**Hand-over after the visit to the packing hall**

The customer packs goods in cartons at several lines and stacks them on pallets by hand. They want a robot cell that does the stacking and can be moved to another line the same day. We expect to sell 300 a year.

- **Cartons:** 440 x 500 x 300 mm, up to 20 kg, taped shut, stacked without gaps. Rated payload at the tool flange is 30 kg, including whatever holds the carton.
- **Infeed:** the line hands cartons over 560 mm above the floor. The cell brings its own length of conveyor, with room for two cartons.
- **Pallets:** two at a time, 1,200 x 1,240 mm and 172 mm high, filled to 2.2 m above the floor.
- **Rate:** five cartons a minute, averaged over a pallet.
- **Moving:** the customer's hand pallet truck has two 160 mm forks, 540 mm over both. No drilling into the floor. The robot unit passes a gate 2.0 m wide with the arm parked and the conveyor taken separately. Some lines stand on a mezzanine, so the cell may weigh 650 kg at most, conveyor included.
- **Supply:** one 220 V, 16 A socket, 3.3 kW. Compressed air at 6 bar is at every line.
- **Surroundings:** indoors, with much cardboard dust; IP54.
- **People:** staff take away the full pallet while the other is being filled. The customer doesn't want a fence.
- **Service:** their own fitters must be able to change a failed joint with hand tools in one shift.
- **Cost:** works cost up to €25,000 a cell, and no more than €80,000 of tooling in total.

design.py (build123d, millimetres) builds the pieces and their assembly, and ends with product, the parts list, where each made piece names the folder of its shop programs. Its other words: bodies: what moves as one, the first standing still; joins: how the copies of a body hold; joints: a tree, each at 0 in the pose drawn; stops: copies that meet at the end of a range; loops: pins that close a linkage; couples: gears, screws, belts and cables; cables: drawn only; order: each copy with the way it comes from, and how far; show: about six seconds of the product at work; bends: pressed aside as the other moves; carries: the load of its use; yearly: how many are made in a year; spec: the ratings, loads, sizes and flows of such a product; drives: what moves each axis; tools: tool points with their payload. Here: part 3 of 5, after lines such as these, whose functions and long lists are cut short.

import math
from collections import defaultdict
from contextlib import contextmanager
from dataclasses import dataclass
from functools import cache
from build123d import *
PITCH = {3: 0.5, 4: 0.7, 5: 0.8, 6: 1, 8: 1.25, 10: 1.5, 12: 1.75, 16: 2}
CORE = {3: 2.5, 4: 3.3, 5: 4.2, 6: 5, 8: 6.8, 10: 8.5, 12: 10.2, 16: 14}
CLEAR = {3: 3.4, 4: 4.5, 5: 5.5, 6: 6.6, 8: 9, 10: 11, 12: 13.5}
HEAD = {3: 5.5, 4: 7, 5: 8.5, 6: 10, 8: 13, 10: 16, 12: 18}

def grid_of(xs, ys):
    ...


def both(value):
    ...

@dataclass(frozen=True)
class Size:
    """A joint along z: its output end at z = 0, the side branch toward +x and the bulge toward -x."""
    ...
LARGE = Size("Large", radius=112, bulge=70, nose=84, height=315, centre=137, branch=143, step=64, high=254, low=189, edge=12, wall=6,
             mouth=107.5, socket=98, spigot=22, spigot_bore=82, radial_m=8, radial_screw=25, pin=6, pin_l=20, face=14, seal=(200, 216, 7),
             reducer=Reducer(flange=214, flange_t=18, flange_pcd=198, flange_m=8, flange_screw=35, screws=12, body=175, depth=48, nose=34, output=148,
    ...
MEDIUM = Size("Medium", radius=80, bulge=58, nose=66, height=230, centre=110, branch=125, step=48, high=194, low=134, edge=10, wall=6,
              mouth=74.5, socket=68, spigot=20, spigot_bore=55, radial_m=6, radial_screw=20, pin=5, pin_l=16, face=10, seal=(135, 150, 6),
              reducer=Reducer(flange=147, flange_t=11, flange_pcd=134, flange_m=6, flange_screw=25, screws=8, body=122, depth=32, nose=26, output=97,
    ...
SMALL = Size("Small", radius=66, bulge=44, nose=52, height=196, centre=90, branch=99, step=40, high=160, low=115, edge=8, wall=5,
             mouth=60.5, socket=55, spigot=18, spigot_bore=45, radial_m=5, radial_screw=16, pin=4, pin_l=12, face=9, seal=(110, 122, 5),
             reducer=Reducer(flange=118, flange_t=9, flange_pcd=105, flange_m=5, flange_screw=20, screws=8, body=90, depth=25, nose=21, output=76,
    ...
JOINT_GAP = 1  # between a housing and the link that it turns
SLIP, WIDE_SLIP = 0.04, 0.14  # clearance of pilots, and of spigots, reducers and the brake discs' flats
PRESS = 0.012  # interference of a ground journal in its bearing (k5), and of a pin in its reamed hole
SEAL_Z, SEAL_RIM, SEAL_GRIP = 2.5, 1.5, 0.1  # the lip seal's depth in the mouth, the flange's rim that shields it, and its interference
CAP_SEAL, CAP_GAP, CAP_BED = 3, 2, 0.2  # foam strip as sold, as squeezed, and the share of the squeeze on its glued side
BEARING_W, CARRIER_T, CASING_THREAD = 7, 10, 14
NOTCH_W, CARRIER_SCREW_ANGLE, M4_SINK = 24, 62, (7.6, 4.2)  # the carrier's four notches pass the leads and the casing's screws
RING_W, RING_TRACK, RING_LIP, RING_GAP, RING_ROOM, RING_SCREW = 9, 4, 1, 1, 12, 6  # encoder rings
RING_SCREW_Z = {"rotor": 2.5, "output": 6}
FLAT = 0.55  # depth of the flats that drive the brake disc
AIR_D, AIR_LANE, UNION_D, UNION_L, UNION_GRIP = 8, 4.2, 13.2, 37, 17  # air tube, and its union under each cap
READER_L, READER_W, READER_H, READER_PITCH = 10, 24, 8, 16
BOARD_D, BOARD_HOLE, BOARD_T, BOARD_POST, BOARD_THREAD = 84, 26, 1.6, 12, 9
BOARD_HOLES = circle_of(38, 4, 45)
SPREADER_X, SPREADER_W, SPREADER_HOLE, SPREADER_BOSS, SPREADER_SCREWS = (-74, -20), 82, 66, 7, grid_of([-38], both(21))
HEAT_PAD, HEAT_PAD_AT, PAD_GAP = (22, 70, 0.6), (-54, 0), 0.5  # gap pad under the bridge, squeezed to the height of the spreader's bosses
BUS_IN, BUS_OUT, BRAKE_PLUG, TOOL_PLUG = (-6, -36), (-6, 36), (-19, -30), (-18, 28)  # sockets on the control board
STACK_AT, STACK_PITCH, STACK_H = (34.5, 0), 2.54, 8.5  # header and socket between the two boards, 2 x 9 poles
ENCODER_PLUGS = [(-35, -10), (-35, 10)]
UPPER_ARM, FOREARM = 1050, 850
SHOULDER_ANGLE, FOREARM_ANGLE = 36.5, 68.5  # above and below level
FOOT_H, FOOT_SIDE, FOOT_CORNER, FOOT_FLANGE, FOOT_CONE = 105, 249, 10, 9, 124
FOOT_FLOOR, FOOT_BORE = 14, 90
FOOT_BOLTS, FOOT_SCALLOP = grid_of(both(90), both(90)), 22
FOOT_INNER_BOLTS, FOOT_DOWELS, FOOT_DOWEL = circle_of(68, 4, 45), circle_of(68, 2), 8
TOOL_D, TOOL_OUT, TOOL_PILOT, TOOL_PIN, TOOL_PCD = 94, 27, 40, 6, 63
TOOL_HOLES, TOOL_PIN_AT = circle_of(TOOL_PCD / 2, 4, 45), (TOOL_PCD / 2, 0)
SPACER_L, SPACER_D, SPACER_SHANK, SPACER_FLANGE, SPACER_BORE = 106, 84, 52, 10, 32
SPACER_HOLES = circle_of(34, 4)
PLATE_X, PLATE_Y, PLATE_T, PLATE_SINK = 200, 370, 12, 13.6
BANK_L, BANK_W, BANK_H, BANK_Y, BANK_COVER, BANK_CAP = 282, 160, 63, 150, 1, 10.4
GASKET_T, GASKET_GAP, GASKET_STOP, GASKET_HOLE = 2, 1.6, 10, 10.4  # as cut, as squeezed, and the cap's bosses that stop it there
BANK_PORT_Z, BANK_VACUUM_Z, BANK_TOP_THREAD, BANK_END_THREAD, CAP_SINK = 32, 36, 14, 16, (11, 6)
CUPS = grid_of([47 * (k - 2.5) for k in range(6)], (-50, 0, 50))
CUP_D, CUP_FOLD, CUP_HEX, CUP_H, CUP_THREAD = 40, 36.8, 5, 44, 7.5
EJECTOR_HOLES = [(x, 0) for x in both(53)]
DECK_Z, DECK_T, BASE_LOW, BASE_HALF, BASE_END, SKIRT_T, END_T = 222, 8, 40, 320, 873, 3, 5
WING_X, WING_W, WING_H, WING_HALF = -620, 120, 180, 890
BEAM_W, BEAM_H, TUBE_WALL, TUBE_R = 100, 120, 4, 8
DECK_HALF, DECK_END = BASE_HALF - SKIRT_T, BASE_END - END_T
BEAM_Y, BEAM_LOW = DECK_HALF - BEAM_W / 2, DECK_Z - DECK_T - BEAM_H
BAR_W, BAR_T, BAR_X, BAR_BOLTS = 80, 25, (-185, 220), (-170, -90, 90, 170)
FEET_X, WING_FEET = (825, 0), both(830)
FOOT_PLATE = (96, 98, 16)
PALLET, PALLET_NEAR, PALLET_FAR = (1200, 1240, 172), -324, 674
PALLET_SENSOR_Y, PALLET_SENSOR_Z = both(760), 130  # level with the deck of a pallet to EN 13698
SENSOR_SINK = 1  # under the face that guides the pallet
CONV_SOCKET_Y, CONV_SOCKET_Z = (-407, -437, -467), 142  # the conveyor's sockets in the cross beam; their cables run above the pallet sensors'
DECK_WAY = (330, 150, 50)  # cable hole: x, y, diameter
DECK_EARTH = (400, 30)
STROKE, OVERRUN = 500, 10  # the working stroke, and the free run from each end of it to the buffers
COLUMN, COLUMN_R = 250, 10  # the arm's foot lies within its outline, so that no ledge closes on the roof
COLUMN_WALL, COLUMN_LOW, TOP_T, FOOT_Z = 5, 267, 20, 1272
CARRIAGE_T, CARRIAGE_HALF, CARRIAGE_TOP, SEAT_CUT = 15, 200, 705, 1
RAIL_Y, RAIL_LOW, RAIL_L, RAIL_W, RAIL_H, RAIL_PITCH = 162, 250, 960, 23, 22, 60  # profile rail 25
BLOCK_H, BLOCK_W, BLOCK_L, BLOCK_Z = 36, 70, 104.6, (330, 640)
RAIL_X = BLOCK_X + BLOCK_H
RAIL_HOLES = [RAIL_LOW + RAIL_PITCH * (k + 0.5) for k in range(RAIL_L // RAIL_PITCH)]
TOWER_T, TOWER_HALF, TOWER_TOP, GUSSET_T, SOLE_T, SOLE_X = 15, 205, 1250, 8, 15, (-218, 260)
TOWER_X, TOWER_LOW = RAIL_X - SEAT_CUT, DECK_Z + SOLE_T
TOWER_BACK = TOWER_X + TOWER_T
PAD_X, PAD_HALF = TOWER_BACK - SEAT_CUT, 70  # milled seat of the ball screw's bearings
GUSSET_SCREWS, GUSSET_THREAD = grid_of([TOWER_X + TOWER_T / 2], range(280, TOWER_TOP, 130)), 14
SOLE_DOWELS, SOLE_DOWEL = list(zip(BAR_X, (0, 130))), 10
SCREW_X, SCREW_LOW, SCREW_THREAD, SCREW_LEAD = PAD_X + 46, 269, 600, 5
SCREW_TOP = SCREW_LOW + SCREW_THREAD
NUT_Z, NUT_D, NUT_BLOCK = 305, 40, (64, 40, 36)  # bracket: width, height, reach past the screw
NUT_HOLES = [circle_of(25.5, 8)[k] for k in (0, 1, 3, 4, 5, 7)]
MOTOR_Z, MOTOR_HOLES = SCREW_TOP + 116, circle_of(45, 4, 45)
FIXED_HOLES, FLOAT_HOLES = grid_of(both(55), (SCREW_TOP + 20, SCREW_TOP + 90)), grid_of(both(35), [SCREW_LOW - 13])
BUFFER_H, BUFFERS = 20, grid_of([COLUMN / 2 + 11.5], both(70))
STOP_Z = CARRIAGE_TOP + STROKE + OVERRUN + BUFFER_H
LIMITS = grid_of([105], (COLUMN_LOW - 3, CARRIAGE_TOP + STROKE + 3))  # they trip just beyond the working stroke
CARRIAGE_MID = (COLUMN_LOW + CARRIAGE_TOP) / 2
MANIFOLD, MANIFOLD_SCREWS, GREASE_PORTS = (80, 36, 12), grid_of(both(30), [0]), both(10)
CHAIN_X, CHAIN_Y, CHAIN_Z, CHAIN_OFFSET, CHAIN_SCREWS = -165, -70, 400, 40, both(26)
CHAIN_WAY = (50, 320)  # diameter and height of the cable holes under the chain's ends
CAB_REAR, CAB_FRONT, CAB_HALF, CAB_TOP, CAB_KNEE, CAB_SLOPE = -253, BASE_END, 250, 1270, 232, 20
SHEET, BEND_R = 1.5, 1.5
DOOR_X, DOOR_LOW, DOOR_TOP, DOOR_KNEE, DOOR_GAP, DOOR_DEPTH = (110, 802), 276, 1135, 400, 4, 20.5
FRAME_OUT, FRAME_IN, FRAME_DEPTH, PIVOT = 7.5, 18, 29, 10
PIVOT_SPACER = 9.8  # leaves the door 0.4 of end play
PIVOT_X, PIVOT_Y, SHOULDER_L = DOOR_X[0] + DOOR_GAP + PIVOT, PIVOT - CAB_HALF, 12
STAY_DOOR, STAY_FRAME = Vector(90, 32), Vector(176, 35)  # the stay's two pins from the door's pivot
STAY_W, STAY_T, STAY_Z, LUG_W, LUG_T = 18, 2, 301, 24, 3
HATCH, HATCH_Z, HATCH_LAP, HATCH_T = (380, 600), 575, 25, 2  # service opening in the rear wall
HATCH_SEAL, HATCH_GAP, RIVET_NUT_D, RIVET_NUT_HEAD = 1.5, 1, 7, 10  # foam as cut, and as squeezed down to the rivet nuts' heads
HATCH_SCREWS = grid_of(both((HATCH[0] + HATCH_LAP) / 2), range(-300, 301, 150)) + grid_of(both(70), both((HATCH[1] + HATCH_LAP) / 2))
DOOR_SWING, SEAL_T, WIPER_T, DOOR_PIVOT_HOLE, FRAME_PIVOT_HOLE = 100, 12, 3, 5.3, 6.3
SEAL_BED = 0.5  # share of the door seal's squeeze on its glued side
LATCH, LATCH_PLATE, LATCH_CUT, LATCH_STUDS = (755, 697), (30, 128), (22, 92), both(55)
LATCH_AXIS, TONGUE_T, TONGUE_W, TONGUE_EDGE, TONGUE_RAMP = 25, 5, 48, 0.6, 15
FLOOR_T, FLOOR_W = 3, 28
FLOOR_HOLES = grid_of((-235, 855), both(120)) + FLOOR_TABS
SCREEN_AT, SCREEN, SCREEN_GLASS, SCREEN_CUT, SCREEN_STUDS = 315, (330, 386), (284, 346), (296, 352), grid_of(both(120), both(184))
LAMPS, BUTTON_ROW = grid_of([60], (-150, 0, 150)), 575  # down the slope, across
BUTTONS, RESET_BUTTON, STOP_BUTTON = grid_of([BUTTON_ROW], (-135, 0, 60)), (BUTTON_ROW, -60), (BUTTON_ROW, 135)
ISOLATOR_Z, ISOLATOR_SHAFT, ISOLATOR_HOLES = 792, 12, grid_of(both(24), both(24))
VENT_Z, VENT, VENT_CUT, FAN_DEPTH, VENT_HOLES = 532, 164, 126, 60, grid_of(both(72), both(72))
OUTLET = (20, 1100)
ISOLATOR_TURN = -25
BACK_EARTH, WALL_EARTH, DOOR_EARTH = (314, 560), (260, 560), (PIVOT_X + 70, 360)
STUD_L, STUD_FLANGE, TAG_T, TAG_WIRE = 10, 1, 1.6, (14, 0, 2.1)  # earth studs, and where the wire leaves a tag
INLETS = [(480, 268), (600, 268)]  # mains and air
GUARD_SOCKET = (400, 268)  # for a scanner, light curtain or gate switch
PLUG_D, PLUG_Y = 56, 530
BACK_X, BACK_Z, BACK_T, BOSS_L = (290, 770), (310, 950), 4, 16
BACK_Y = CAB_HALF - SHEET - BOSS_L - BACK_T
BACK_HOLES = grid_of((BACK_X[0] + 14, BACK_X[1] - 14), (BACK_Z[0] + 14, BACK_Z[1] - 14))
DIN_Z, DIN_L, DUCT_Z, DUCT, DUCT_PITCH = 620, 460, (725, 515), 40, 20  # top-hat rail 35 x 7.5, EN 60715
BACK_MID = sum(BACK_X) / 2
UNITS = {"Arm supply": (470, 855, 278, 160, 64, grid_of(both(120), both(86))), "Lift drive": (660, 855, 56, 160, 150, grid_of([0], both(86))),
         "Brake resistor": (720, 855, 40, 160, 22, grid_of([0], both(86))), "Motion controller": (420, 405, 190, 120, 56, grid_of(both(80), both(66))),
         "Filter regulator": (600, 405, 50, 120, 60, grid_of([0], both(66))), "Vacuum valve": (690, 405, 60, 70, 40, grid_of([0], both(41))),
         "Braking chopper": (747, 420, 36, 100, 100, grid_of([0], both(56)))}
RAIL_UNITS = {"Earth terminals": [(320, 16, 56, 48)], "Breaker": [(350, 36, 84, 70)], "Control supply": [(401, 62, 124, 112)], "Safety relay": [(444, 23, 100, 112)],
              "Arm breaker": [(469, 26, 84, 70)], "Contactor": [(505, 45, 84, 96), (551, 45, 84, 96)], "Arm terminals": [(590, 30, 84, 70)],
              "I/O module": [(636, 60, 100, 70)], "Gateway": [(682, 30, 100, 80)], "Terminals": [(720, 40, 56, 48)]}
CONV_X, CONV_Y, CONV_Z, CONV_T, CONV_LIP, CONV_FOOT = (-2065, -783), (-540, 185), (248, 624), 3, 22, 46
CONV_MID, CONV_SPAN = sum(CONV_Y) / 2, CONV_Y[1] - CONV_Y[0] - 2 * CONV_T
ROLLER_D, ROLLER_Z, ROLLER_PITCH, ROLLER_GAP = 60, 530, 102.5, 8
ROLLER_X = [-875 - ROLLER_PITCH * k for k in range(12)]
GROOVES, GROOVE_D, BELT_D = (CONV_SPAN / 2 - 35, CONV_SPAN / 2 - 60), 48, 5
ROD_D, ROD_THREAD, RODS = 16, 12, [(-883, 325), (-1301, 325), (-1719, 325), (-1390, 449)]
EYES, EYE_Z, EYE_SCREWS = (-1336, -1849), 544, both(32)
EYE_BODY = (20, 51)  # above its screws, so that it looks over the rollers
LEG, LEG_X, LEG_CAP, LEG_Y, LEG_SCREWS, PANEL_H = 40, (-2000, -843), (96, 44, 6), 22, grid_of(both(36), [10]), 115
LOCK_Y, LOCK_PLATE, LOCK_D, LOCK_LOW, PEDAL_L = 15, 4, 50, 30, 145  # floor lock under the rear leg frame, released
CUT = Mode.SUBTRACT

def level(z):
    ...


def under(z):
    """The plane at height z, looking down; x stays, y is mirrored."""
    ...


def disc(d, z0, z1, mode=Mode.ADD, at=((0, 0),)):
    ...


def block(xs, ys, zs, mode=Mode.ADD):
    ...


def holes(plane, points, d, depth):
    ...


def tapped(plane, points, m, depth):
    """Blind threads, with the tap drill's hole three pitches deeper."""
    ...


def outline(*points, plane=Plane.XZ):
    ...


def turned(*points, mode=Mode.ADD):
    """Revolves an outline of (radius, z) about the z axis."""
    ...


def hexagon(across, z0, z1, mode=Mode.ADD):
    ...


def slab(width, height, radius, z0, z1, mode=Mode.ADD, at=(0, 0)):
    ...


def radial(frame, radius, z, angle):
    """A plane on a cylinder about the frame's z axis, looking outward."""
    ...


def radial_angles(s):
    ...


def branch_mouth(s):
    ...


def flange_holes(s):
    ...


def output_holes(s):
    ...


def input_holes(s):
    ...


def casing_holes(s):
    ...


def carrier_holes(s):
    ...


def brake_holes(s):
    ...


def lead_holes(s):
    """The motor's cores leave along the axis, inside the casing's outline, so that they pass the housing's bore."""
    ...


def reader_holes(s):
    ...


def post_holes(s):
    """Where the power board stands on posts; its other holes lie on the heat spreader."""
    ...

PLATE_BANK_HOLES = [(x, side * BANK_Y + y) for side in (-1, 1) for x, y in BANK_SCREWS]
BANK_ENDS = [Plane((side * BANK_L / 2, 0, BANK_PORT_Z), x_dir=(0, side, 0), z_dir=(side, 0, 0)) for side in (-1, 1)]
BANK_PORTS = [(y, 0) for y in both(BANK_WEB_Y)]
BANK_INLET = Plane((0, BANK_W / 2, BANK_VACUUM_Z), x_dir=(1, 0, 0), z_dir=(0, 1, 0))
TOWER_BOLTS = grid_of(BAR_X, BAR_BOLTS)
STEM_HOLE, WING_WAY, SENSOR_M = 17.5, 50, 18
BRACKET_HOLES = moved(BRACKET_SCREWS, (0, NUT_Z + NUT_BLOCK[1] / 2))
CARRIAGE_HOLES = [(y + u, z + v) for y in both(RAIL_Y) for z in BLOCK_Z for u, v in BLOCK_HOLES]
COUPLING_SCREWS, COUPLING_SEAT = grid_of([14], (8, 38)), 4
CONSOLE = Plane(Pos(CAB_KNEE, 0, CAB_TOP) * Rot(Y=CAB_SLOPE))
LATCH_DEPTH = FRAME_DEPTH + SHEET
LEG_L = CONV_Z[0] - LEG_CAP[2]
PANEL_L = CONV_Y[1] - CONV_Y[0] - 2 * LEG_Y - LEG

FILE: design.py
@cache
def make_leg_panel():
    with BuildPart() as panel:
        block(both(PANEL_L / 2), (0, PANEL_H), (0, CONV_T))
    return panel.part


LOCK_Z = LEG_L - PANEL_H - LEG_CAP[2]


@cache
def make_floor_lock():
    """It hangs under z = 0."""
    with BuildPart() as lock:
        slab(LEG_CAP[0], LOCK_D + 4, 3, -LOCK_PLATE, 0)
        disc(LOCK_D, LOCK_LOW + 30 - LOCK_Z, 0)
        disc(LOCK_D - 14, -LOCK_Z, -LOCK_PLATE, CUT)
        disc(CLEAR[6], -LOCK_PLATE, 0, CUT, LEG_SCREWS)
    return lock.part


@cache
def make_floor_lock_pedal():
    low = LOCK_LOW - LOCK_Z
    with BuildPart() as pedal:
        disc(LOCK_D - 14, low, -20)
        disc(LOCK_D, low, low + 12)
        lever = outline((0, low + 14), (40 - PEDAL_L, low + 36), (-PEDAL_L, low + 30), (-PEDAL_L, low + 35), (40 - PEDAL_L, low + 42), (0, low + 22))
        extrude(lever, 16, dir=(0, -1, 0))
    return pedal.part


@cache
def make_tie_rod():
    with BuildPart() as rod:
        disc(ROD_D, -CONV_SPAN / 2, CONV_SPAN / 2)
        for end in (level(CONV_SPAN / 2), under(-CONV_SPAN / 2)):
            tapped(end, [(0, 0)], 6, ROD_THREAD)
    return rod.part


SPINE_L = RODS[0][0] - RODS[2][0] + 50


@cache
def make_spine_rod():
    with BuildPart() as rod:
        disc(ROD_D, 0, SPINE_L)
    return rod.part


@cache
def make_cross_clamp():
    with BuildPart() as clamp:
        Cylinder(15, 34, rotation=(90, 0, 0))
        with Locations((0, 0, ROD_D + 4)):
            Cylinder(15, 34, rotation=(0, 90, 0))
            Cylinder(ROD_D / 2, 40, rotation=(0, 90, 0), mode=CUT)
        Cylinder(ROD_D / 2, 40, rotation=(90, 0, 0), mode=CUT)
    return clamp.part


@cache
def make_roller():
    end, r, floor = CONV_SPAN / 2 - ROLLER_GAP, ROLLER_D / 2, GROOVE_D / 2
    grooves = [p for z in sorted(GROOVES) for p in ((r, z - 5), (floor, z - 3), (floor, z + 3), (r, z + 5))]
    with BuildPart() as roller:
        turned((6.1, -end), (r - 2, -end), (r, 2 - end), *grooves, (r, end - 2), (r - 2, end), (6.1, end))
    return roller.part


@cache
def make_roller_axle():
    with BuildPart() as axle:
        disc(12, -CONV_SPAN / 2, CONV_SPAN / 2)
        for end in (level(CONV_SPAN / 2), under(-CONV_SPAN / 2)):
            holes(end, [(0, 0)], 8, 16)
    return axle.part


@cache
def make_round_belt():
    with BuildPart() as belt:
        x, r = ROLLER_PITCH / 2, (GROOVE_D + BELT_D) / 2
        with BuildLine() as path:
            Line((-x, r), (x, r))
            ThreePointArc((x, r), (x + r, 0), (x, -r))
            Line((x, -r), (-x, -r))
            ThreePointArc((-x, -r), (-x - r, 0), (-x, r))
        with BuildSketch(Plane.YZ.offset(-x)):
            with Locations((r, 0)):
                Circle(BELT_D / 2)
        sweep(path=path.wire())
    return belt.part


@cache
def make_carton_sensor():
    with BuildPart() as sensor:
        block(both(40), both(7), (0, 5))
        block(both(5.5), (0, EYE_BODY[1]), (0, 5))
        block(both(5.5), EYE_BODY, (0, 19))
        disc(5, 0, 5, CUT, grid_of(EYE_SCREWS, [0]))
    return sensor.part

# ================================================================ standard parts
@cache
def make_screw(kind, m, length):
    with BuildPart() as screw:
        if kind == "Cap":
            disc(HEAD[m], 0, m)
            chamfer(screw.edges().group_by(Axis.Z)[-1], m / 10)
        elif kind == "Button":
            r = {4: 3.8, 5: 4.75, 6: 5.25, 8: 7}[m]
            turned((0, 0), (r, 0), (r, 0.08 * m), (0.8 * r, 0.35 * m), (0.42 * r, 0.55 * m), (0, 0.55 * m))
        else:
            turned((0, 0), (1.12 * m, 0), (m / 2, -0.62 * m), (0, -0.62 * m))
        disc(m, -length, 0)
        top = {"Cap": m, "Button": 0.55 * m, "Countersunk": 0}[kind]
        hexagon(0.6 * m, top - 0.4 * m, top, CUT)
    return screw.part


@cache
def make_set_screw(m, length):
    with BuildPart() as screw:
        disc(m, -length, 0)
        hexagon(m / 2, -2, 0, CUT)
    return screw.part


@cache
def make_nut(m, across, height):
    with BuildPart() as nut:
        hexagon(across, 0, height)
        disc(m, 0, height, CUT)
    return nut.part


@cache
def make_lock_nut():
    with BuildPart() as nut:
        hexagon(8, 0, 4.7)
        disc(7.2, 4.7, 6.2)
        disc(5, 0, 6.2, CUT)
    return nut.part


@cache
def make_pin(d, length):
    with BuildPart() as pin:
        disc(d, 0, length)
        chamfer(pin.edges().filter_by(GeomType.CIRCLE), d / 10)
    return pin.part


@cache
def make_pull_pin(d, length):
    """Its thread, at z = 0, takes the puller."""
    with BuildPart() as pin:
        add(make_pin(d + PRESS, length))
        disc(CORE[4 if d > 5 else 3], 0, 8, CUT)
    return pin.part


@cache
def make_post(m, length, stud):
    """Male-female hexagon standoff."""
    with BuildPart() as post:
        hexagon(HEAD[m], 0, length)
        disc(m, -stud, 0)
        disc(m, length - 2 * m - 1, length, CUT)
    return post.part


# ================================================================ where each copy stands, and the order of assembly
X, Y, Z = Vector(1, 0, 0), Vector(0, 1, 0), Vector(0, 0, 1)
FLIP = Rot(X=180)
AT, BODIES, STANDARD = defaultdict(list), defaultdict(list), {}
JOINS, ORDER, JOINTS, LOOPS, COUPLES, DRIVES = [], [], [], [], [], []
BENCH = [ORDER]


def xyz(vector):
    return [round(c, 3) for c in Vector(vector)]


def frame(origin, z, x):
    return Plane(origin, x_dir=x, z_dir=z).location


def facing(way, x=0, y=0, z=0):
    """An upright frame: its z looks along way, and its y is up."""
    return frame((x, y, z), way, Z.cross(way))


def normal(place):
    return Plane(place).z_dir


def spots(place, points, z=0):
    return [place * Pos(x, y, z) for x, y in points]


def lay(name, places, body="base"):
    """Lays copies of a piece on a body, and gives their names."""
    first = len(AT[name])
    AT[name] += places if isinstance(places, list) else [places]
    copies = [f"{name}-{k + 1}" for k in range(first, len(AT[name]))]
    BODIES[body] += copies
    return copies


def join(copies, to, how):
    JOINS.extend([copy, other, how] for copy in copies for other in to)


def fit(copies, way=None, travel=60, **joins):
    """One step of the assembly, along a way or a list of moves; joins name what it is welded, glued or pressed to."""
    if isinstance(way, list):
        BENCH[-1].append({"put": copies, "path": [xyz(move) for move in way]})
    else:
        BENCH[-1].append({"put": copies, **({"from": xyz(way), "travel": travel} if way else {})})
    for how, to in joins.items():
        join(copies, to, how)
    return copies


def stretch(copies):
    """Bands and belts are stretched over their seats and grommets are squeezed into their holes; "opened" is the nearest word"""
    BENCH[-1].append({"put": copies, "in_place": "opened"})
    return copies


@contextmanager
def group(name, way=None, travel=60):
    """What is built aside, and then fitted as one."""
    BENCH.append([])
    yield
    ORDER.append({"group": name, "steps": BENCH.pop()})
    fit(["@" + name], way, travel)


def standard(name, sold_as, places, body, **more):
    STANDARD[name] = {"bought": sold_as, **more}
    return lay(name, places, body)


def thread(d, start, end, male=False, pitch=None):
    return {"male": male, "d": d, "pitch": pitch or PITCH[d], "from": xyz(start), "to": xyz(end)}


def threads(points, d, z0, z1, male=False):
    return [thread(d, (x, y, z0), (x, y, z1), male) for x, y in points]


def screws(kind, m, length, places, body="base", black=False, path=None):
    """All go in with medium threadlocker, but those that touch plastic with a dry nylon patch"""
    number = {"Cap": 4762, "Button": 7380, "Countersunk": 10642, "Set": 4026}[kind]
    name = f"{'Black ' + kind.lower() if black else kind} screw M{m}x{length}"
    copies = standard(name, f"ISO{number} M{m}x{length}", places, body, finish="blackened steel" if black else "zinc steel")
    return fit(copies, path or normal(places[0]), length + 5)


def nuts(m, places, body="base", kind="Nut", path=None):
    number = {"Nut": 4032, "Lock nut": 10511}[kind]
    return fit(standard(f"{kind} M{m}", f"ISO{number} M{m}", places, body), path or normal(places[0]), 15)


def pins(d, length, places, body, into):
    return fit(standard(f"Dowel {d}x{length}", f"ISO2338 {d}x{length}", places, body), -normal(places[0]), length + 5, press=into)


def pull_pin(d, length, place, body, into):
    pin = standard(f"Pull dowel {d}x{length}", f"dowel pin with internal thread and air flat, DIN 7979, {d} x {length}", place, body, material="steel", finish="steel")
    return fit(pin, -normal(place), length + 5, press=into)


def grommet(hole, wall, place, body="base"):
    sold_as = f"rubber grommet for a {hole} mm hole in a {wall} mm plate"
    return stretch(standard(f"Grommet {hole}x{wall}", sold_as, place, body, material="rubber", finish="black rubber", flexible=True))


EARTH_TAGS = {}


def earth(name, place, on_sheet=None, body="base"):
    """A tag whose wire leaves along x: screwed to a plate, or on a stud that is stud-welded to a sheet. The spot is masked from paint."""
    way, stud = normal(place), []
    if on_sheet:
        stud = fit(lay("Earth stud", place, body), way, 15, weld=on_sheet)
        place = place * Pos(0, 0, STUD_FLANGE)
    EARTH_TAGS[name] = place
    tag, top = fit(lay("Earth tag", place, body), way, 15), [place * Pos(0, 0, TAG_T)]
    return stud + tag + (nuts(4, top, body) if on_sheet else screws("Button", 4, 6, top, body))


def posts(m, length, stud, places, body, metal="brass"):
    ends = [thread(m, (0, 0, 0), (0, 0, -stud), True), thread(m, (0, 0, length), (0, 0, length - 2 * m - 1))]
    copies = standard(f"Post M{m}x{length}+{stud}", f"male-female hexagon standoff M{m} x {length} + {stud}, {metal}", places, body, material=metal, finish=metal, threads=ends)
    return fit(copies, normal(places[0]), 20)


def bearing(size, place, inner_body, outer_body):
    bore, outside = size
    sold_as = {20: "BEARING 6804", 25: "BEARING 6805"}.get(bore, f"thin section bearing {bore} x {outside} x {BEARING_W}, radial, sealed")
    rings = [standard(f"Bearing {bore} {ring} ring", sold_as, place, body, material="steel", finish="steel") for ring, body in (("inner", inner_body), ("outer", outer_body))]
    fit(rings[0] + rings[1], normal(place))
    return rings


def hinge(name, on, moves, at, axis, **more):
    JOINTS.append({"name": name, "type": "hinge", "on": on, "moves": moves, "at": xyz(at), "axis": xyz(axis), **more})


# ---------------------------------------------------------------- base
BEAM_FEET = [Pos(x, y) for x in FEET_X for y in both(BEAM_Y)]
WING_MID, WING_LOW = WING_X - WING_W / 2, DECK_Z - WING_H
CROSS_FEET = [Pos(WING_MID, y) * Rot(Z=90) for y in WING_FEET]


def lay_base():
    deck = fit(lay("Deck", Pos(0, 0, DECK_Z - DECK_T)))
    beams = fit(lay("Side beam", [facing(X, y=y, z=BEAM_LOW + BEAM_H / 2) for y in both(BEAM_Y)]), -Z, weld=deck)
    fit(lay("Cross bar", [Pos(x, 0, DECK_Z - DECK_T - BAR_T) for x in BAR_X]), -Z, 150, weld=deck + beams)
    wing = fit(lay("Cross beam", facing(Y, WING_MID, z=DECK_Z - WING_H / 2)), -X, weld=beams)
    fit(lay("End plate", facing(X, DECK_END)), X, weld=deck + beams)
    fit(lay("Foot plate", [foot * Pos(0, 0, BEAM_LOW - FOOT_PLATE[2]) for foot in BEAM_FEET]), -Z, 80)
    JOINS.extend([f"Foot plate-{k + 1}", beams[k % 2], "weld"] for k in range(len(BEAM_FEET)))
    for foot, way in zip(CROSS_FEET, (-Y, Y)):  # inside the cross beam
        fit(lay("Foot plate", foot * Pos(0, 0, WING_LOW + TUBE_WALL)), way, 130, weld=wing)
    for way, y, beam in ((-Y, -DECK_HALF, beams[:1]), (Y, BASE_HALF, beams[1:])):
        fit(lay("Skirt", facing(-Y, y=y)), way, weld=deck + beam)
        fit(lay("Beam cap", facing(way, WING_MID, way.Y * WING_HALF, DECK_Z - WING_H / 2)), way, weld=wing)
    for feet, z in ((BEAM_FEET, BEAM_LOW - FOOT_PLATE[2]), (CROSS_FEET, WING_LOW)):
        for foot in feet:
            with group(f"foot {len(AT['Levelling foot']) + 1}", -Z, 120):
                fit(lay("Levelling foot", foot) + lay("Foot sole", foot))
                nuts(16, [foot * Pos(0, 0, z) * FLIP], path=[Z * 100])
    fit(lay("Pallet sensor", [facing(X, WING_X - SENSOR_SINK, y, PALLET_SENSOR_Z) for y in PALLET_SENSOR_Y]), X)
    fit(lay("Conveyor socket", [facing(-X, WING_X - WING_W, y, CONV_SOCKET_Z) for y in CONV_SOCKET_Y]), -X)
    grommet(WING_WAY, TUBE_WALL, facing(X, WING_X, z=PALLET_SENSOR_Z))
    stretch(lay("Cable entry", Pos(*DECK_WAY[:2], DECK_Z)))
    earth("deck", Pos(*DECK_EARTH, DECK_Z) * Rot(Z=180))


# ---------------------------------------------------------------- lift
SCREW_AXIS = Pos(SCREW_X, 0)
CHAIN_FIXED, CHAIN_MOVING = facing(-Y, CHAIN_X, TOWER_HALF, CHAIN_Z), facing(-X, -COLUMN / 2, CHAIN_Y, CHAIN_Z)
LIMIT_L = TOWER_BACK - COLUMN / 2 - CARRIAGE_T - 2


def lay_lift():
    fit(standard(f"Dowel {SOLE_DOWEL}x20", f"ISO2338 {SOLE_DOWEL}x20", spots(Pos(), SOLE_DOWELS, DECK_Z - DECK_T), "base"), Z, press=["Deck-1"])
    with group("lift", Z):
        sole = fit(lay("Sole", Pos(0, 0, DECK_Z)))
        gussets = [fit(lay("Gusset", facing(-Y, y=y)), Z, weld=sole)[0] for y in (-TOWER_HALF, TOWER_HALF + GUSSET_T)]
        fit(lay("Stop bar", Pos(0, 0, STOP_Z)), Z, weld=gussets)
        fit(lay("Buffer", spots(Pos(), BUFFERS, TOWER_LOW)), Z)
        fit(lay("Buffer", [spot * FLIP for spot in spots(Pos(), BUFFERS, STOP_Z)]), -Z)
        with group("tower", X, 150):
            fit(lay("Tower plate", facing(X, TOWER_X)))
            rails = [facing(-X, RAIL_X, y) for y in both(RAIL_Y)]
            fit(lay("Rail", rails), -X)
            screws("Cap", 6, 25, [spot for rail in rails for spot in spots(rail, grid_of([0], RAIL_HOLES), RAIL_H - 9)])
            for z in BLOCK_Z:
                fit(lay("Rail block", [rail * Pos(0, z) for rail in rails], "column"), Z, 1000)
        for way in (-Y, Y):
            screws("Button", 8, 20, [facing(way, x, way.Y * (TOWER_HALF + GUSSET_T), z) for x, z in GUSSET_SCREWS])
        with group("column", -X, 500):
            column = fit(lay("Column", Pos(), "column"))
            fit(lay("Column top", Pos(0, 0, FOOT_Z - TOP_T), "column"), Z, weld=column)
            fit(lay("Carriage", facing(X, COLUMN / 2), "column"), X, weld=column)
            fit(lay("Nut bracket", SCREW_AXIS * Pos(0, 0, NUT_Z), "column"), X)
            screws("Cap", 10, 35, spots(facing(-X, COLUMN / 2 - COLUMN_WALL), BRACKET_HOLES), "column", path=[-X * 45, -Z * 100])
            manifold = facing(-X, -COLUMN / 2, z=CARRIAGE_MID)
            fit(lay("Grease manifold", manifold, "column"), -X)
            screws("Cap", 5, 20, spots(manifold, MANIFOLD_SCREWS, MANIFOLD[2]), "column")
        screws("Cap", 8, 25, spots(facing(-X, COLUMN / 2), CARRIAGE_HOLES), "column")
        screw = lay("Ball screw", SCREW_AXIS, "lift screw")
        nut = lay("Ball nut", SCREW_AXIS * Pos(0, 0, NUT_Z), "column")
        fit(screw + nut, -Z, 750)
        screws("Cap", 6, 20, spots(SCREW_AXIS * Pos(0, 0, NUT_Z - 10) * FLIP, NUT_HOLES), "column")
        sleeve = lay("Fixed bearing sleeve", SCREW_AXIS, "lift screw")
        fit(lay("Fixed bearing", SCREW_AXIS) + sleeve, Z, 400)
        screws("Cap", 8, 25, spots(facing(X, PAD_X + 14), FIXED_HOLES))
        ring = lay("Floating bearing ring", SCREW_AXIS * Pos(0, 0, SCREW_LOW - 14), "lift screw")
        fit(lay("Floating bearing", SCREW_AXIS) + ring, -Z)
        join(sleeve + ring, screw, "press")
        screws("Cap", 8, 35, spots(facing(X, PAD_X + 24), FLOAT_HOLES))
        hubs = SCREW_AXIS * Pos(0, 0, SCREW_TOP + 56)
        coupling = fit(lay("Coupling", hubs, "lift screw"), Z, 320, clamp=screw)
        flange = SCREW_AXIS * Pos(0, 0, MOTOR_Z)
        motor, rotor = lay("Lift motor", flange), lay("Lift rotor", flange, "lift screw")
        fit(motor + rotor, Z, 300)
        join(coupling, rotor, "clamp")
        screws("Cap", 5, 16, spots(flange, MOTOR_HOLES, 8))
        screws("Cap", 4, 12, spots(hubs * facing(X, COUPLING_SEAT), COUPLING_SCREWS), "lift screw")
        grommet(CHAIN_WAY[0], GUSSET_T, facing(-Y, CHAIN_X, TOWER_HALF, CHAIN_WAY[1]))
        grommet(CHAIN_WAY[0], COLUMN_WALL, facing(-X, -COLUMN / 2, CHAIN_Y, CHAIN_WAY[1]), "column")
        fit(lay("Limit switch", spots(facing(X, TOWER_BACK), LIMITS)), X, 120)
    screws("Cap", 12, 45, spots(Pos(), TOWER_BOLTS, TOWER_LOW), path=[Z * 1100])
    for bracket, body in ((CHAIN_FIXED, "base"), (CHAIN_MOVING, "column")):
        fit(lay("Chain bracket", bracket, body), [normal(bracket) * 15, Z * 900])
        screws("Cap", 5, 10, spots(bracket, grid_of(CHAIN_SCREWS, [0]), 5), body, path=[normal(bracket) * 15, Z * 900])
    JOINTS.append({"name": "lift", "type": "slide", "on": "base", "moves": "column", "at": [RAIL_X, 0, BLOCK_Z[0]], "axis": [0, 0, 1], "range": [-OVERRUN, STROKE + OVERRUN]})
    hinge("lift screw", "base", "lift screw", (SCREW_X, 0, SCREW_TOP), -Z)
    COUPLES.append({"follows": "lift screw", "drive": "lift", "ratio": 360 / SCREW_LEAD, "between": screw + nut, "unit": True})
    DRIVES.append({"joint": "lift", "by": motor + rotor, "rated": 3600, "peak": 10000, "speed": 210, "brake": True})


# ---------------------------------------------------------------- cabinet
DOOR_FACE, FRAME_BACK = facing(-Y, y=-CAB_HALF), facing(-Y, y=SHEET + FRAME_DEPTH - CAB_HALF)
BACK_FACE = facing(-Y, y=BACK_Y)
STAY_REACH = (SHOULDER_L + PIVOT_SPACER) / 2  # from a lug to the middle of the stay
DOOR_PIN, FRAME_PIN = (Pos(PIVOT_X, PIVOT_Y, STAY_Z + STAY_T / 2 + side * STAY_REACH) * Pos(pin) for pin, side in ((STAY_DOOR, 1), (STAY_FRAME, -1)))
HATCH_FACE = facing(-X, CAB_REAR, z=HATCH_Z)
PILOT_DEPTH, SOCKET_DEPTH = 45, 25  # of lamps and buttons under the console, and of the guard socket behind the wall


def through_panel(name, places):
    fit(lay(name, places), normal(places[0]), 90)
    fit(lay("Panel nut", [place * Pos(0, 0, -SHEET) * FLIP for place in places]), -normal(places[0]))


def lay_shell():
    floor = fit(lay("Floor frame", Pos(0, 0, DECK_Z)))
    rear = fit(lay("Rear wall", Pos(CAB_REAR, 0) * Rot(Z=180)), -X, weld=floor)
    front = fit(lay("Front wall", Pos(CAB_FRONT, 0)), X, 100, weld=floor)
    near = fit(lay("Near wall", facing(-Y, y=SHEET - CAB_HALF)), -Y, weld=floor + rear + front)
    far = fit(lay("Far wall", facing(-Y, y=CAB_HALF)), Y, weld=floor + rear + front)
    door_frame = fit(lay("Door frame", FRAME_BACK), Y, weld=near)
    fit(lay("Frame lug", FRAME_PIN * Pos(0, 0, -LUG_T)), Y, weld=door_frame)
    fit(lay("Weld boss", spots(BACK_FACE, BACK_HOLES, -BACK_T - BOSS_L)), -Y, weld=far)
    earth("wall", facing(-Y, WALL_EARTH[0], CAB_HALF - SHEET, WALL_EARTH[1]) * Rot(Z=90), far)
    fit(lay("Roof", Pos()), Z, weld=rear + front + near + far)
    fit(lay("Door seal", FRAME_BACK * Pos(0, 0, SHEET - SEAL_BED)), -Y, glue=door_frame)
    fit(lay("Rivet nut", spots(HATCH_FACE, HATCH_SCREWS)), -X, crimp=rear)


def lay_controls():
    console = CONSOLE.location
    screen = console * Pos(SCREEN_AT, 0)
    panel, bed, glass = (lay(name, screen) for name in ("Touch panel", "Glass bed", "Touch glass"))
    fit(panel + bed + glass, CONSOLE.z_dir)
    join(bed, panel + glass, "glue")
    nuts(4, [spot * FLIP for spot in spots(screen, SCREEN_STUDS, -SHEET)])
    through_panel("Lamp", spots(console, LAMPS))
    through_panel("Reset button", spots(console, [RESET_BUTTON]))
    through_panel("Button", spots(console, BUTTONS))
    through_panel("Stop button", spots(console, [STOP_BUTTON]))
    switch = facing(X, CAB_FRONT, z=ISOLATOR_Z)
    fit(lay("Isolator", switch * Pos(0, 0, -SHEET)), -X)
    fit(lay("Isolator plate", switch) + lay("Isolator handle", switch * Rot(Z=ISOLATOR_TURN)), X)
    screws("Button", 4, 12, spots(switch, ISOLATOR_HOLES, 4))
    for name, place in (("Filter fan", facing(X, CAB_FRONT, z=VENT_Z)), ("Outlet filter", facing(Y, OUTLET[0], CAB_HALF, OUTLET[1]))):
        fit(lay(name, place), normal(place), 80)
        screws("Button", 4, 12, spots(place, VENT_HOLES, 4))
        nuts(4, [spot * FLIP for spot in spots(place, VENT_HOLES, -SHEET)])
    for name, (x, z) in zip(("Mains gland", "Air inlet"), INLETS):
        through_panel(name, [facing(Y, x, CAB_HALF, z)])
    through_panel("Guard socket", [facing(Y, GUARD_SOCKET[0], CAB_HALF, GUARD_SOCKET[1])])


def lay_backplate():
    fit(lay("Backplate", BACK_FACE * Pos(0, 0, -BACK_T)))
    ends = grid_of(both(DIN_L / 2 - 8), [0])
    rail, ducts = BACK_FACE * Pos(BACK_MID, DIN_Z), spots(BACK_FACE, grid_of([BACK_MID], DUCT_Z))
    din = fit(lay("Mounting rail", rail), -Y)
    fit(lay("Duct", ducts), -Y)
    screws("Button", 4, 6, spots(rail, ends, 1) + [spot for duct in ducts for spot in spots(duct, ends, 1.5)])
    for name, (x, z, *_, fixings) in UNITS.items():
        fit(lay(name, BACK_FACE * Pos(x, z)), -Y, 170)
        screws("Button", 4, 6, spots(BACK_FACE * Pos(x, z), fixings, 2))
    for name, units in RAIL_UNITS.items():
        fit(lay(name, spots(BACK_FACE, [(x, DIN_Z) for x, *_ in units])), -Y, 170, snap=din)
    earth("backplate", BACK_FACE * Pos(*BACK_EARTH) * Rot(Z=90))


def lay_door():
    """The door is hung while the cabinet is still open below; gives what swings with it."""
    latch = DOOR_FACE * Pos(*LATCH)
    spindle = latch * Pos(0, LATCH_AXIS)
    tongue = spindle * Pos(0, 0, -LATCH_DEPTH - TONGUE_T)
    pivots = [frame((PIVOT_X, PIVOT_Y, z), way, X) for z, way in ((DOOR_LOW + DOOR_GAP, -Z), (DOOR_TOP - DOOR_GAP, Z))]
    below = [Y * 60, -Z * CAB_TOP]
    for pivot in pivots:
        fit(lay("Pivot spacer", pivot, "door"), [normal(pivot) * -20, -Y * 60])
    with group("door", -Y):
        leaf = fit(lay("Door", DOOR_FACE, "door"))
        lug = fit(lay("Door lug", DOOR_PIN, "door"), Y, weld=leaf)
        bond = earth("door", facing(Y, DOOR_EARTH[0], SHEET - CAB_HALF, DOOR_EARTH[1]), leaf, "door")
        lock = fit(lay("Latch", latch, "door") + lay("Latch spindle", spindle, "latch"), -Y)
        leaf = leaf + lug + bond + lock + nuts(4, [spot * FLIP for spot in spots(latch, grid_of([0], LATCH_STUDS), -SHEET)], "door")
    for pivot in pivots:
        fit(lay("Pivot screw", pivot * Pos(0, 0, SHOULDER_L), "door"), [normal(pivot) * 25, *below])
        nuts(5, [pivot * Pos(0, 0, -SHEET) * FLIP], "door", "Lock nut", [normal(pivot) * -30, X * 30, *below])
    leaf += fit(lay("Latch tongue", tongue, "latch"), below)
    leaf += fit(lay("Latch washer", tongue * FLIP, "latch"), below)
    leaf += screws("Button", 5, 10, [tongue * FLIP * Pos(0, 0, 1)], "latch", path=below)
    hinge("latch", "door", "latch", spindle.position, Y, range=[0, 90], holds_by=lock)
    hinge("door", "base", "door", pivots[0].position, -Z, range=[0, DOOR_SWING], after={"latch": 90}, holds_by="hand")
    return leaf + lay_stay()


def lay_stay():
    """It turns on a shoulder screw on the door, and slides on another on the frame."""
    along = (STAY_FRAME - STAY_DOOR).normalized()
    moving = fit(lay("Door stay", frame((PIVOT_X + STAY_DOOR.X, PIVOT_Y + STAY_DOOR.Y, STAY_Z), Z, along), "stay"), Y)
    for pin, body in ((DOOR_PIN * FLIP, "door"), (FRAME_PIN, "base")):
        parts = fit(lay("Pivot spacer", pin, body), Y) + fit(lay("Pivot screw", pin * Pos(0, 0, SHOULDER_L), body), [normal(pin) * 25, Y * 60, -Z * CAB_TOP])
        parts += nuts(5, [pin * Pos(0, 0, -LUG_T) * FLIP], body, "Lock nut", [normal(pin) * -15, Y * 60, -Z * CAB_TOP])
        moving = moving + parts if body == "door" else moving
    hinge("stay", "door", "stay", DOOR_PIN.position - Z * STAY_REACH, Z)
    LOOPS.append({"between": ["stay", "base"], "type": "slot", "at": xyz(FRAME_PIN.position + Z * STAY_REACH), "axis": xyz(Z), "along": list(along)})
    return moving


def lay_cabinet():
    """The wiper centres itself on the column, and is glued under the roof when the cabinet stands."""
    fit(lay("Column wiper", Pos(0, 0, CAB_TOP - SHEET - WIPER_T)), Z, glue=["Roof-1"])
    with group("cabinet", Z, 1100):
        lay_shell()
        lay_controls()
        with group("backplate", -Y, 520):
            lay_backplate()
        screws("Cap", 6, 12, spots(BACK_FACE, BACK_HOLES), path=[-Y * 520])
        leaf = lay_door()
    screws("Cap", 6, 10, spots(Pos(), FLOOR_HOLES[:2], DECK_Z + FLOOR_T), path=[Z * 100, -X * 60])  # through the hatch
    for x, y in FLOOR_HOLES[2:]:
        screws("Cap", 6, 10, [Pos(x, y, DECK_Z + FLOOR_T)], path=[Z * 15, Y * (-100 - y), X * (600 - x), Z * 100, -Y * 250])
        BENCH[-1][-1]["aside"] = {copy: [0, -600, 0] for copy in leaf}
    with group("hatch", -X):
        hatch = fit(lay("Hatch", HATCH_FACE * Pos(0, 0, HATCH_GAP)))
        fit(lay("Hatch seal", HATCH_FACE * Pos(0, 0, (HATCH_GAP - HATCH_SEAL) * (1 - CAP_BED))), X, glue=hatch)
    screws("Button", 5, 12, spots(HATCH_FACE, HATCH_SCREWS, HATCH_GAP + HATCH_T))
    fit(lay("Mains plug", facing(Y, INLETS[0][0], PLUG_Y, PLUG_D / 2)), Y)


# ---------------------------------------------------------------- arm
@dataclass(frozen=True)
class Joint:
    name: str
    size: Size
    centre: Vector  # where the branch's axis meets the joint's
    axis: Vector  # from the output to the cap
    branch: Vector
    clock: Vector  # the pin of the output flange
    housing: str  # bodies
    output: str
    ratio: int
    rated: int  # N m
    peak: int
    speed: int  # degrees a second
    cycloidal: bool = False  # or else strain wave

    at = property(lambda j: frame(j.centre - j.axis * j.size.centre, j.axis, j.branch))
    flange = property(lambda j: frame(j.centre - j.axis * j.size.centre, j.axis, j.clock))
    mouth = property(lambda j: j.at * branch_mouth(j.size))
    rides = property(lambda j: j.size is LARGE)  # its housing turns, and its output stands


OUTWARD = Vector(-1, 0, 0).rotate(Axis.Y, SHOULDER_ANGLE)
DOWNWARD = Vector(-1, 0, 0).rotate(Axis.Y, -FOREARM_ANGLE)
side_step = lambda s: s.centre + JOINT_GAP + s.branch
J1 = Joint("J1", LARGE, Z * (FOOT_Z + FOOT_H + JOINT_GAP + LARGE.centre), Z, -Y, X, "shoulder", "column", 100, 340, 960, 180)
J2 = Joint("J2", LARGE, J1.centre - Y * side_step(LARGE), -Y, OUTWARD, Z, "upper arm", "shoulder", 160, 1050, 1530, 120)
J3 = Joint("J3", MEDIUM, J2.centre + OUTWARD * UPPER_ARM, -Y, -OUTWARD, -DOWNWARD, "upper arm", "elbow", 119, 380, 610, 150, cycloidal=True)
J4 = Joint("J4", MEDIUM, J3.centre + Y * side_step(MEDIUM), -DOWNWARD, -Y, Y, "elbow", "forearm", 80, 150, 395, 210)
J5 = Joint("J5", SMALL, J4.centre + DOWNWARD * FOREARM, Y, -DOWNWARD, Z, "forearm", "wrist", 80, 80, 178, 210)
J6 = Joint("J6", SMALL, J5.centre - Y * side_step(SMALL), Z, Y, X, "wrist", "gripper", 80, 80, 178, 210)
ARM = (J1, J2, J3, J4, J5, J6)


def climb(j, lane):
    """Where a cable or tube climbs between motor and wall, on the branch's side."""
    s = j.size
    return math.sqrt(((s.casing / 2 + s.radius - s.wall) / 2) ** 2 - lane**2), lane if j.rides else -lane


def lay_encoder_ring(j, name, body, z, seat_r):
    place = j.at * Pos(0, 0, z)
    fit(lay(f"{j.size.name} {name} encoder ring", place, body), j.axis, 80)
    screws("Set", 3, RING_SCREW, [radial(place, seat_r + RING_SCREW, RING_SCREW_Z[name], 180).location], body)


def lay_drive(j):
    """Reducer, motor, brake and encoders, built up from the reducer's back."""
    s, g, up, rotor = j.size, j.size.reducer, j.axis, f"{j.name} rotor"
    part = lambda name, body, z=0: lay(f"{s.name} {name}", j.at * Pos(0, 0, z), body)
    case, wave = lay(f"Reducer {j.ratio} {s.name.lower()} case", j.at, j.housing), lay(f"Reducer {j.ratio} {s.name.lower()} input", j.at, rotor)
    fit(case + lay(f"Reducer {j.ratio} {s.name.lower()} output", j.flange, j.output) + wave)
    with group(rotor, up, 30):
        shaft = fit(part("rotor shaft", rotor))
        magnets = fit(part("rotor magnets", rotor, s.stack_z), up, 100, glue=shaft)
    screws("Cap", g.input_m, g.input_screw, spots(j.at, input_holes(s), s.hub_top), rotor)
    with group(f"{j.name} stator", up, 110):
        casing = fit(part("motor casing", j.housing))
        stator = part("stator", j.housing, s.stack_z)
        fit(stator + part("windings", j.housing, s.stack_z), -up)
        join(stator, casing, "glue")
    screws("Cap", s.casing_m, s.casing_screw, spots(j.at, casing_holes(s), s.land), j.housing)
    inner, outer = bearing(s.journal, j.at * Pos(0, 0, s.bearing_z), rotor, j.housing)
    join(inner, shaft, "press")
    join(outer, casing, "glue")
    fit(part("brake", j.housing, s.casing_top) + part("brake disc", rotor, s.casing_top), up)
    screws("Cap", 3, s.brake[1] + 8, spots(j.at, brake_holes(s), s.casing_top + s.brake[1]), j.housing)
    lay_encoder_ring(j, "rotor", rotor, s.carrier_z - RING_GAP - RING_W, s.journal[0] / 2 - FLAT)
    with group(f"{j.name} carrier", up):
        carrier = fit(part("carrier", j.housing))
        _, outer = bearing(s.steady, j.at * Pos(0, 0, s.carrier_top - BEARING_W), j.output, j.housing)
        join(outer, carrier, "glue")
        reader = j.at * Pos(0, reader_holes(s)[0][1]) * Rot(Z=90)
        fit(lay("Output encoder head", reader * Pos(0, 0, s.carrier_top), j.housing), up)
        fit(lay("Rotor encoder head", reader * Pos(0, 0, s.carrier_z - READER_H), j.housing), -up)
        screws("Cap", 3, 25, spots(j.at, reader_holes(s), s.carrier_top + READER_H), j.housing)
        posts(3, BOARD_POST, 8, spots(j.at, post_holes(s), s.carrier_top), j.housing)
    screws("Cap", 4, s.brake[1] + 28, spots(j.at, carrier_holes(s), s.carrier_top - M4_SINK[1]), j.housing)
    on, moves = (j.output, j.housing) if j.rides else (j.housing, j.output)
    hinge(j.name, on, moves, j.at.position, up, range=[-180, 180])
    hinge(rotor, j.housing, rotor, j.at.position, up)
    COUPLES.append({"follows": rotor, "drive": j.name, "ratio": j.ratio if j.rides else -j.ratio, "between": wave + [case[0].replace("case", "output")], "unit": True})
    DRIVES.append({"joint": j.name, "by": stator + magnets, "rated": j.rated, "peak": j.peak, "speed": j.speed, "brake": True})

def lay_joint(j, way):
    s, g, up = j.size, j.size.reducer, j.axis
    with group(j.name, way):
        housing = fit(lay(f"{s.name} housing", j.at, j.housing))
        with group(f"{j.name} drive", -up, s.height):
            lay_drive(j)
        screws("Cap", g.flange_m, g.flange_screw, spots(j.at * Pos(0, 0, s.seat - g.flange_t) * FLIP, flange_holes(s)), j.housing)
        fit(lay(f"{s.name} lip seal", j.at * Pos(0, 0, SEAL_Z), j.housing), -up, press=housing)
        with group(f"{j.name} output", -up, s.height):
            flange = fit(lay("Tool flange" if j is J6 else f"{s.name} output flange", j.flange, j.output))
            fit(lay(f"{s.name} output tube", j.flange, j.output), up, glue=flange)
        screws("Cap", g.output_m, g.output_screw, spots(j.flange * Pos(0, 0, -2) * FLIP, output_holes(s)), j.output)
        lay_encoder_ring(j, "output", j.output, s.carrier_top + RING_GAP, (s.steady[0] - SLIP) / 2)
        if s.cooled:  # the bridge's heat goes by pad, spreader, carrier and casing to the reducer and the housing
            spreader = fit(lay("Heat spreader", j.at * Pos(0, 0, s.carrier_top), j.housing), up)
            screws("Cap", 4, 16, spots(j.at, SPREADER_SCREWS, s.power_z - PAD_GAP - M4_SINK[1]), j.housing)
            fit(lay("Gap pad", j.at * Pos(*HEAT_PAD_AT, s.power_z - PAD_GAP / 2), j.housing), up, glue=spreader)
            fit(lay("Power board", j.at * Pos(0, 0, s.power_z), j.housing), up)
            screws("Cap", 3, 8, spots(j.at, s.bridge.holes, s.power_z + BOARD_T), j.housing)
        else:
            fit(lay("Wrist power board", j.at * Pos(0, 0, s.power_z), j.housing), up)
        posts(3, BOARD_POST, 8, spots(j.at, BOARD_HOLES, s.power_z + BOARD_T), j.housing)
        with group(f"{j.name} control board", up):
            board = fit(lay("Control board", j.at * Pos(0, 0, s.control_z), j.housing))
            fit(lay("Stacking socket", j.at * Pos(*STACK_AT, s.control_z), j.housing), -up, solder=board)
        screws("Cap", 3, 6, spots(j.at, BOARD_HOLES, s.control_z + BOARD_T), j.housing)
        fit(lay("Air union", j.at * Pos(*climb(j, AIR_LANE), s.union_z), j.housing), up, 100)  # parts the tube, so that the boards lift off
        for x, y, z in s.posts:
            posts(4, s.post_top - z, 8, [j.at * Pos(x, y, z)], j.housing, "steel")
        fit(lay(f"{s.name} cap seal", j.at, j.housing), up, 140, glue=housing)
        fit(lay(f"{s.name} cap", j.at, j.housing), up, 140)
        screws("Countersunk", 4, 12, [j.at * Pos(x, y, s.height - 0.12) for x, y, _ in s.posts], j.housing, black=True)
    return flange


def connect(s, mouth, spigot, body, band=None):
    """Pin, radial screws and band of a spigot in its socket."""
    seat = lambda angle: radial(mouth, s.band_r - 0.5, -s.spigot / 2, angle).location
    pull_pin(s.pin, s.pin_l, seat(0) * FLIP, body, spigot)
    for angle in radial_angles(s):
        screws("Countersunk", s.radial_m, s.radial_screw, [seat(angle)], body)
    stretch(lay(band or f"{s.name} band", mouth, body))


def lay_arm():
    foot = Pos(0, 0, FOOT_Z)
    pins(FOOT_DOWEL, 28, [spot * FLIP for spot in spots(foot, FOOT_DOWELS, FOOT_FLOOR - 1)], "column", ["Column top-1"])
    fit(lay("Arm foot", foot, "column"), Z)
    screws("Cap", 12, 25, spots(foot, FOOT_BOLTS, FOOT_FLANGE), "column", black=True)
    screws("Cap", 12, 30, spots(foot, FOOT_INNER_BOLTS, FOOT_FLOOR), "column")
    connect(LARGE, foot * Pos(0, 0, FOOT_H), lay_joint(J1, Z), "column", "Foot band")
    connect(LARGE, J1.mouth, lay_joint(J2, -Y), "shoulder")
    upper = fit(lay("Upper arm", J2.mouth, "upper arm"), OUTWARD)
    connect(LARGE, J2.mouth, upper, "upper arm")
    flange = lay_joint(J3, OUTWARD)
    connect(MEDIUM, J3.mouth, upper, "upper arm")
    roll = lay_joint(J4, Y)
    connect(MEDIUM, J4.mouth, flange, "elbow")
    root = J4.flange * Pos(0, 0, -JOINT_GAP)
    fore = fit(lay("Forearm", root * FLIP, "forearm"), DOWNWARD)
    connect(MEDIUM, root, roll, "forearm")
    flange = lay_joint(J5, DOWNWARD)
    connect(SMALL, J5.mouth, fore, "forearm")
    lay_joint(J6, -Y)
    connect(SMALL, J6.mouth, flange, "wrist")


# ---------------------------------------------------------------- gripper
TOOL = J6.flange * Pos(0, 0, -TOOL_OUT)
PLATE = TOOL * Pos(0, 0, -SPACER_L - PLATE_T)
BANKS = [PLATE * Rot(Z=turn) * Pos(0, -BANK_Y, -BANK_COVER - BANK_H) for turn in (0, 180)]
LIPS = PLATE * Pos(0, 0, -BANK_COVER - BANK_H - CUP_HEX - CUP_H)


def lay_gripper():
    body = "gripper"
    pins(TOOL_PIN, 16, spots(TOOL, [TOOL_PIN_AT], -8), body, ["Tool flange-1"])
    fit(lay("Tool spacer", TOOL, body), -Z)
    screws("Cap", 6, 20, spots(TOOL * Pos(0, 0, -SPACER_FLANGE) * FLIP, TOOL_HOLES), body, path=[-Z * (SPACER_L + 20)])
    fit(lay("Gripper plate", PLATE, body), -Z)
    screws("Countersunk", 6, 20, spots(PLATE * FLIP, SPACER_HOLES, -0.08), body)
    fit(lay("Ejector", PLATE, body), -Z)
    screws("Cap", 5, 20, spots(PLATE, EJECTOR_HOLES, PLATE_T), body)
    for k, bank in enumerate(BANKS):
        with group(f"cup bank {k + 1}", -Z):
            body_of_bank = fit(lay("Cup bank", bank, body))
            for end in BANK_ENDS:
                face = bank * end.location
                fit(lay("Bank gasket", face * Pos(0, 0, (GASKET_GAP - GASKET_T) / 2), body), normal(face))
                fit(lay("Bank cap", face * Pos(0, 0, GASKET_GAP), body), normal(face))
                screws("Cap", 6, 20, spots(face, BANK_PORTS, GASKET_GAP + BANK_CAP - CAP_SINK[1]), body)
            inlet = bank * BANK_INLET.location
            fit(lay("Vacuum fitting", inlet, body), normal(inlet))
            fit(lay("Cup fitting", spots(bank, CUPS), body) + lay("Suction cup", spots(bank, CUPS), body), -Z)
            fit(lay("Bank cover", bank * Pos(0, 0, BANK_H), body), Z)
    screws("Countersunk", 6, 25, spots(PLATE, PLATE_BANK_HOLES, PLATE_T - 0.08), body)


# ---------------------------------------------------------------- conveyor
NEAR_SIDE, FAR_SIDE = facing(-Y, y=CONV_Y[0]), facing(Y, y=CONV_Y[1])
ROLLERS = [facing(Y, x, CONV_MID, ROLLER_Z) for x in ROLLER_X]
EYE_PLACES = [facing(Y, x, CONV_Y[0] + CONV_T, EYE_Z) for x in EYES]


def lay_conveyor():
    fit(lay("Near conveyor side", NEAR_SIDE))
    fit(lay("Carton sensor", EYE_PLACES), Y)
    screws("Button", 5, 8, spots(NEAR_SIDE, [(x + u, EYE_Z) for x in EYES for u in EYE_SCREWS]))
    with group("tie rods", Y):
        spine = fit(lay("Spine rod", facing(X, RODS[2][0] - 25, CONV_MID, RODS[2][1] + ROD_D + 4)))
        for (x, z), way in ((RODS[1], X), (RODS[0], X), (RODS[2], -X)):
            clamp = fit(lay("Cross clamp", Pos(x, CONV_MID, z)), way, 500, clamp=spine)
            fit(lay("Tie rod", facing(Y, x, CONV_MID, z)), Y, 400, clamp=clamp)
    fit(lay("Tie rod", facing(Y, RODS[3][0], CONV_MID, RODS[3][1])), Y)
    tubes = []
    for k, place in enumerate(ROLLERS):
        kind, name = "Roller" if k else "Motor roller", f"roller {k + 1}"
        pair = fit(lay(f"{kind} axle", place) + lay(f"{kind} tube", place, name), Y)
        tubes.append(pair[1])
        hinge(name, "base", name, place.position, Y)
        if k:
            belt = stretch(lay("Round belt", place * Pos(-ROLLER_PITCH / 2, 0, GROOVES[k % 2])))
            COUPLES.append({"follows": name, "drive": f"roller {k}", "between": [tubes[k], tubes[k - 1]], "belt": belt[0]})
        else:
            DRIVES.append({"joint": name, "by": pair, "rated": 2.5, "peak": 6, "speed": 570})
    fit(lay("Far conveyor side", facing(-Y, y=CONV_Y[1])), Y)
    for side, hand in ((NEAR_SIDE, 1), (FAR_SIDE, -1)):
        screws("Button", 6, 12, spots(side, [(hand * x, z) for x, z in RODS]))
        screws("Button", 8, 16, spots(side, [(hand * x, ROLLER_Z) for x in ROLLER_X]))
    for k, x in enumerate(LEG_X):
        stands = [Pos(x, CONV_Y[0] + LEG_Y), Pos(x, CONV_Y[1] - LEG_Y) * Rot(Z=180)]
        with group(f"leg frame {k + 1}", -Z):
            panel = fit(lay("Leg panel", facing(X, x - CONV_T / 2, CONV_MID, LEG_L - PANEL_H)))
            for stand, way in zip(stands, (-Y, Y)):
                leg = fit(lay("Leg", stand), way, weld=panel)
                fit(lay("Leg cap", stand * Pos(0, 0, LEG_L)), Z, weld=leg)
                fit(lay("Leg plug", stand), -Z, press=leg)
            if k == 0:
                seat = Pos(x, LOCK_Y, LOCK_Z) * Rot(Z=90)
                fit(lay("Leg cap", seat), -Z, weld=panel)
                fit(lay("Floor lock", seat) + lay("Floor lock pedal", seat), -Z)
                screws("Cap", 6, 10, [spot * FLIP for spot in spots(seat, LEG_SCREWS, -LOCK_PLATE)])
        screws("Cap", 6, 10, [spot for stand in stands for spot in spots(stand, LEG_SCREWS, CONV_Z[0] + CONV_T)])


lay_base()
lay_lift()
lay_cabinet()
lay_arm()
lay_gripper()
with group("conveyor", -X):
    lay_conveyor()
fit(lay("Pallet", Pos(WING_X + 2, PALLET_NEAR - PALLET[1])), -Y)
fit(lay("Pallet", Pos(WING_X + 2 + PALLET[0], PALLET_FAR + PALLET[1]) * Rot(Z=180)), Y)
fit(lay("Carton", LIPS, "gripper"), -X, 500)


# ================================================================ cables and air lines
CABLES = []
CABLE_BEND = 3.2  # radius in diameters
POWER, SIGNAL, BUS, AIR, EARTH = "black rubber", "grey rubber", "#6a3fa0 rubber", "#3a8fd8 plastic", "#8fb818 rubber"
MOTOR, SAFETY, GREASE = "#e07818 rubber", "yellow rubber", "white plastic"
BUS_D, EARTH_D = 5, 3.5


def on(body, *points):
    return [(body, Vector(point)) for point in points]


def cable(d, finish, route):
    """A cable along the corners of its route, each of them rounded."""
    points = [point for _, point in route]
    ways = [(b - a).normalized() for a, b in zip(points, points[1:])]
    through = [[route[0][0], xyz(points[0]), xyz(ways[0])]]
    for (body, corner), into, out in zip(route[1:], ways, ways[1:]):
        reach = CABLE_BEND * d * math.tan(math.radians(into.get_angle(out)) / 2)
        ends = [(corner - into * reach, into), (corner + out * reach, out)] if reach > 0.5 else [(corner, into)]
        through += [[body, xyz(point), xyz(way)] for point, way in ends]
    CABLES.append({"d": d, "finish": finish, "through": through + [[route[-1][0], xyz(points[-1]), xyz(ways[-1])]]})


# ---------------------------------------------------------------- in the joints
TUBE_LANES = {AIR: (0, -4.2), POWER: (-3.4, 3.4), BUS: (3.6, 4)}  # in the smallest tube
BRANCH_LANES = {AIR: AIR_LANE, POWER: 16, BUS: 25}
HEADROOM = {"Large": 45, "Medium": 31, "Small": 24}
POWER_PLUG_H, SIGNAL_PLUG_H = 12, 6


def inside(j, *points, body=None):
    return on(body or j.housing, *[(j.at * Pos(point)).position for point in points])


def over(s):
    return s.control_z + BOARD_T + HEADROOM[s.name]


def by_tube(j, line):
    """From the output flange through the tube to the room under the cap."""
    s, side = j.size, -1 if j.rides else 1
    x, y = (c * min(s.tube[1], BOARD_HOLE) / SMALL.tube[1] for c in TUBE_LANES[line])
    return inside(j, (x, side * y, -8), body=j.output) + inside(j, (x, side * y, over(s)))


def by_branch(j, line):
    """From the branch up past the motor to the room under the cap."""
    s, (x, y) = j.size, climb(j, BRANCH_LANES[line])
    link = [(s.branch, y, s.centre)] if j in (J2, J3, J5) else []
    return inside(j, *link, (x, y, s.centre), (x, y, over(s)))


def into_joint(j, line):
    return by_tube(j, line) if j.rides else by_branch(j, line)


def out_of_joint(j, line):
    return (by_branch(j, line) if j.rides else by_tube(j, line))[::-1]


def down_to(j, socket, power, top=None):
    """From above into a socket of the power board or the control board."""
    s = j.size
    z = s.power_z + BOARD_T + POWER_PLUG_H if power else s.control_z + BOARD_T + SIGNAL_PLUG_H
    return inside(j, (*socket, top or over(s)), (*socket, z))


def wire_joint(j):
    """Motor, brake and encoder leads come out through the carrier's notches and rise beside the boards."""
    s, low = j.size, j.size.control_z + BOARD_T + SIGNAL_PLUG_H + 10
    side, coil = max(s.lead_r + 10, BOARD_D / 2 + 4), s.stack_z + s.motor.stack + s.motor.coil - 1
    for k, (x, y) in enumerate(lead_holes(s), -1):
        up = inside(j, (x, y, coil), (x, y, s.casing_top + 10), (x, side, s.carrier_z - 2), (x, side, low + 3))
        cable(s.lead, MOTOR, up + down_to(j, (s.bridge.plug_x, k * s.bridge.plug_pitch), True, low + 3))
    side, head = -max(s.notch_r + 8, BOARD_D / 2 + 4), reader_holes(s)[0][1] - READER_L / 2
    starts = [(-5, -math.sqrt(s.brake[0] ** 2 / 4 - 5**2), s.casing_top + s.brake[1] * 0.7), (0, head, s.carrier_z - READER_H / 2), (5, head, s.carrier_top + READER_H / 2)]
    for (x, y, z), plug, finish in zip(starts, [BRAKE_PLUG, *ENCODER_PLUGS], ("red rubber", SIGNAL, SIGNAL)):
        cable(2, finish, inside(j, (x, y, z), (x, side, z), (x, side, low)) + down_to(j, plug, False, low))


# ---------------------------------------------------------------- from the cabinet to the gripper
CHAIN_FIXED_Y, CHAIN_LOOP = TOWER_HALF - CHAIN_OFFSET, 790
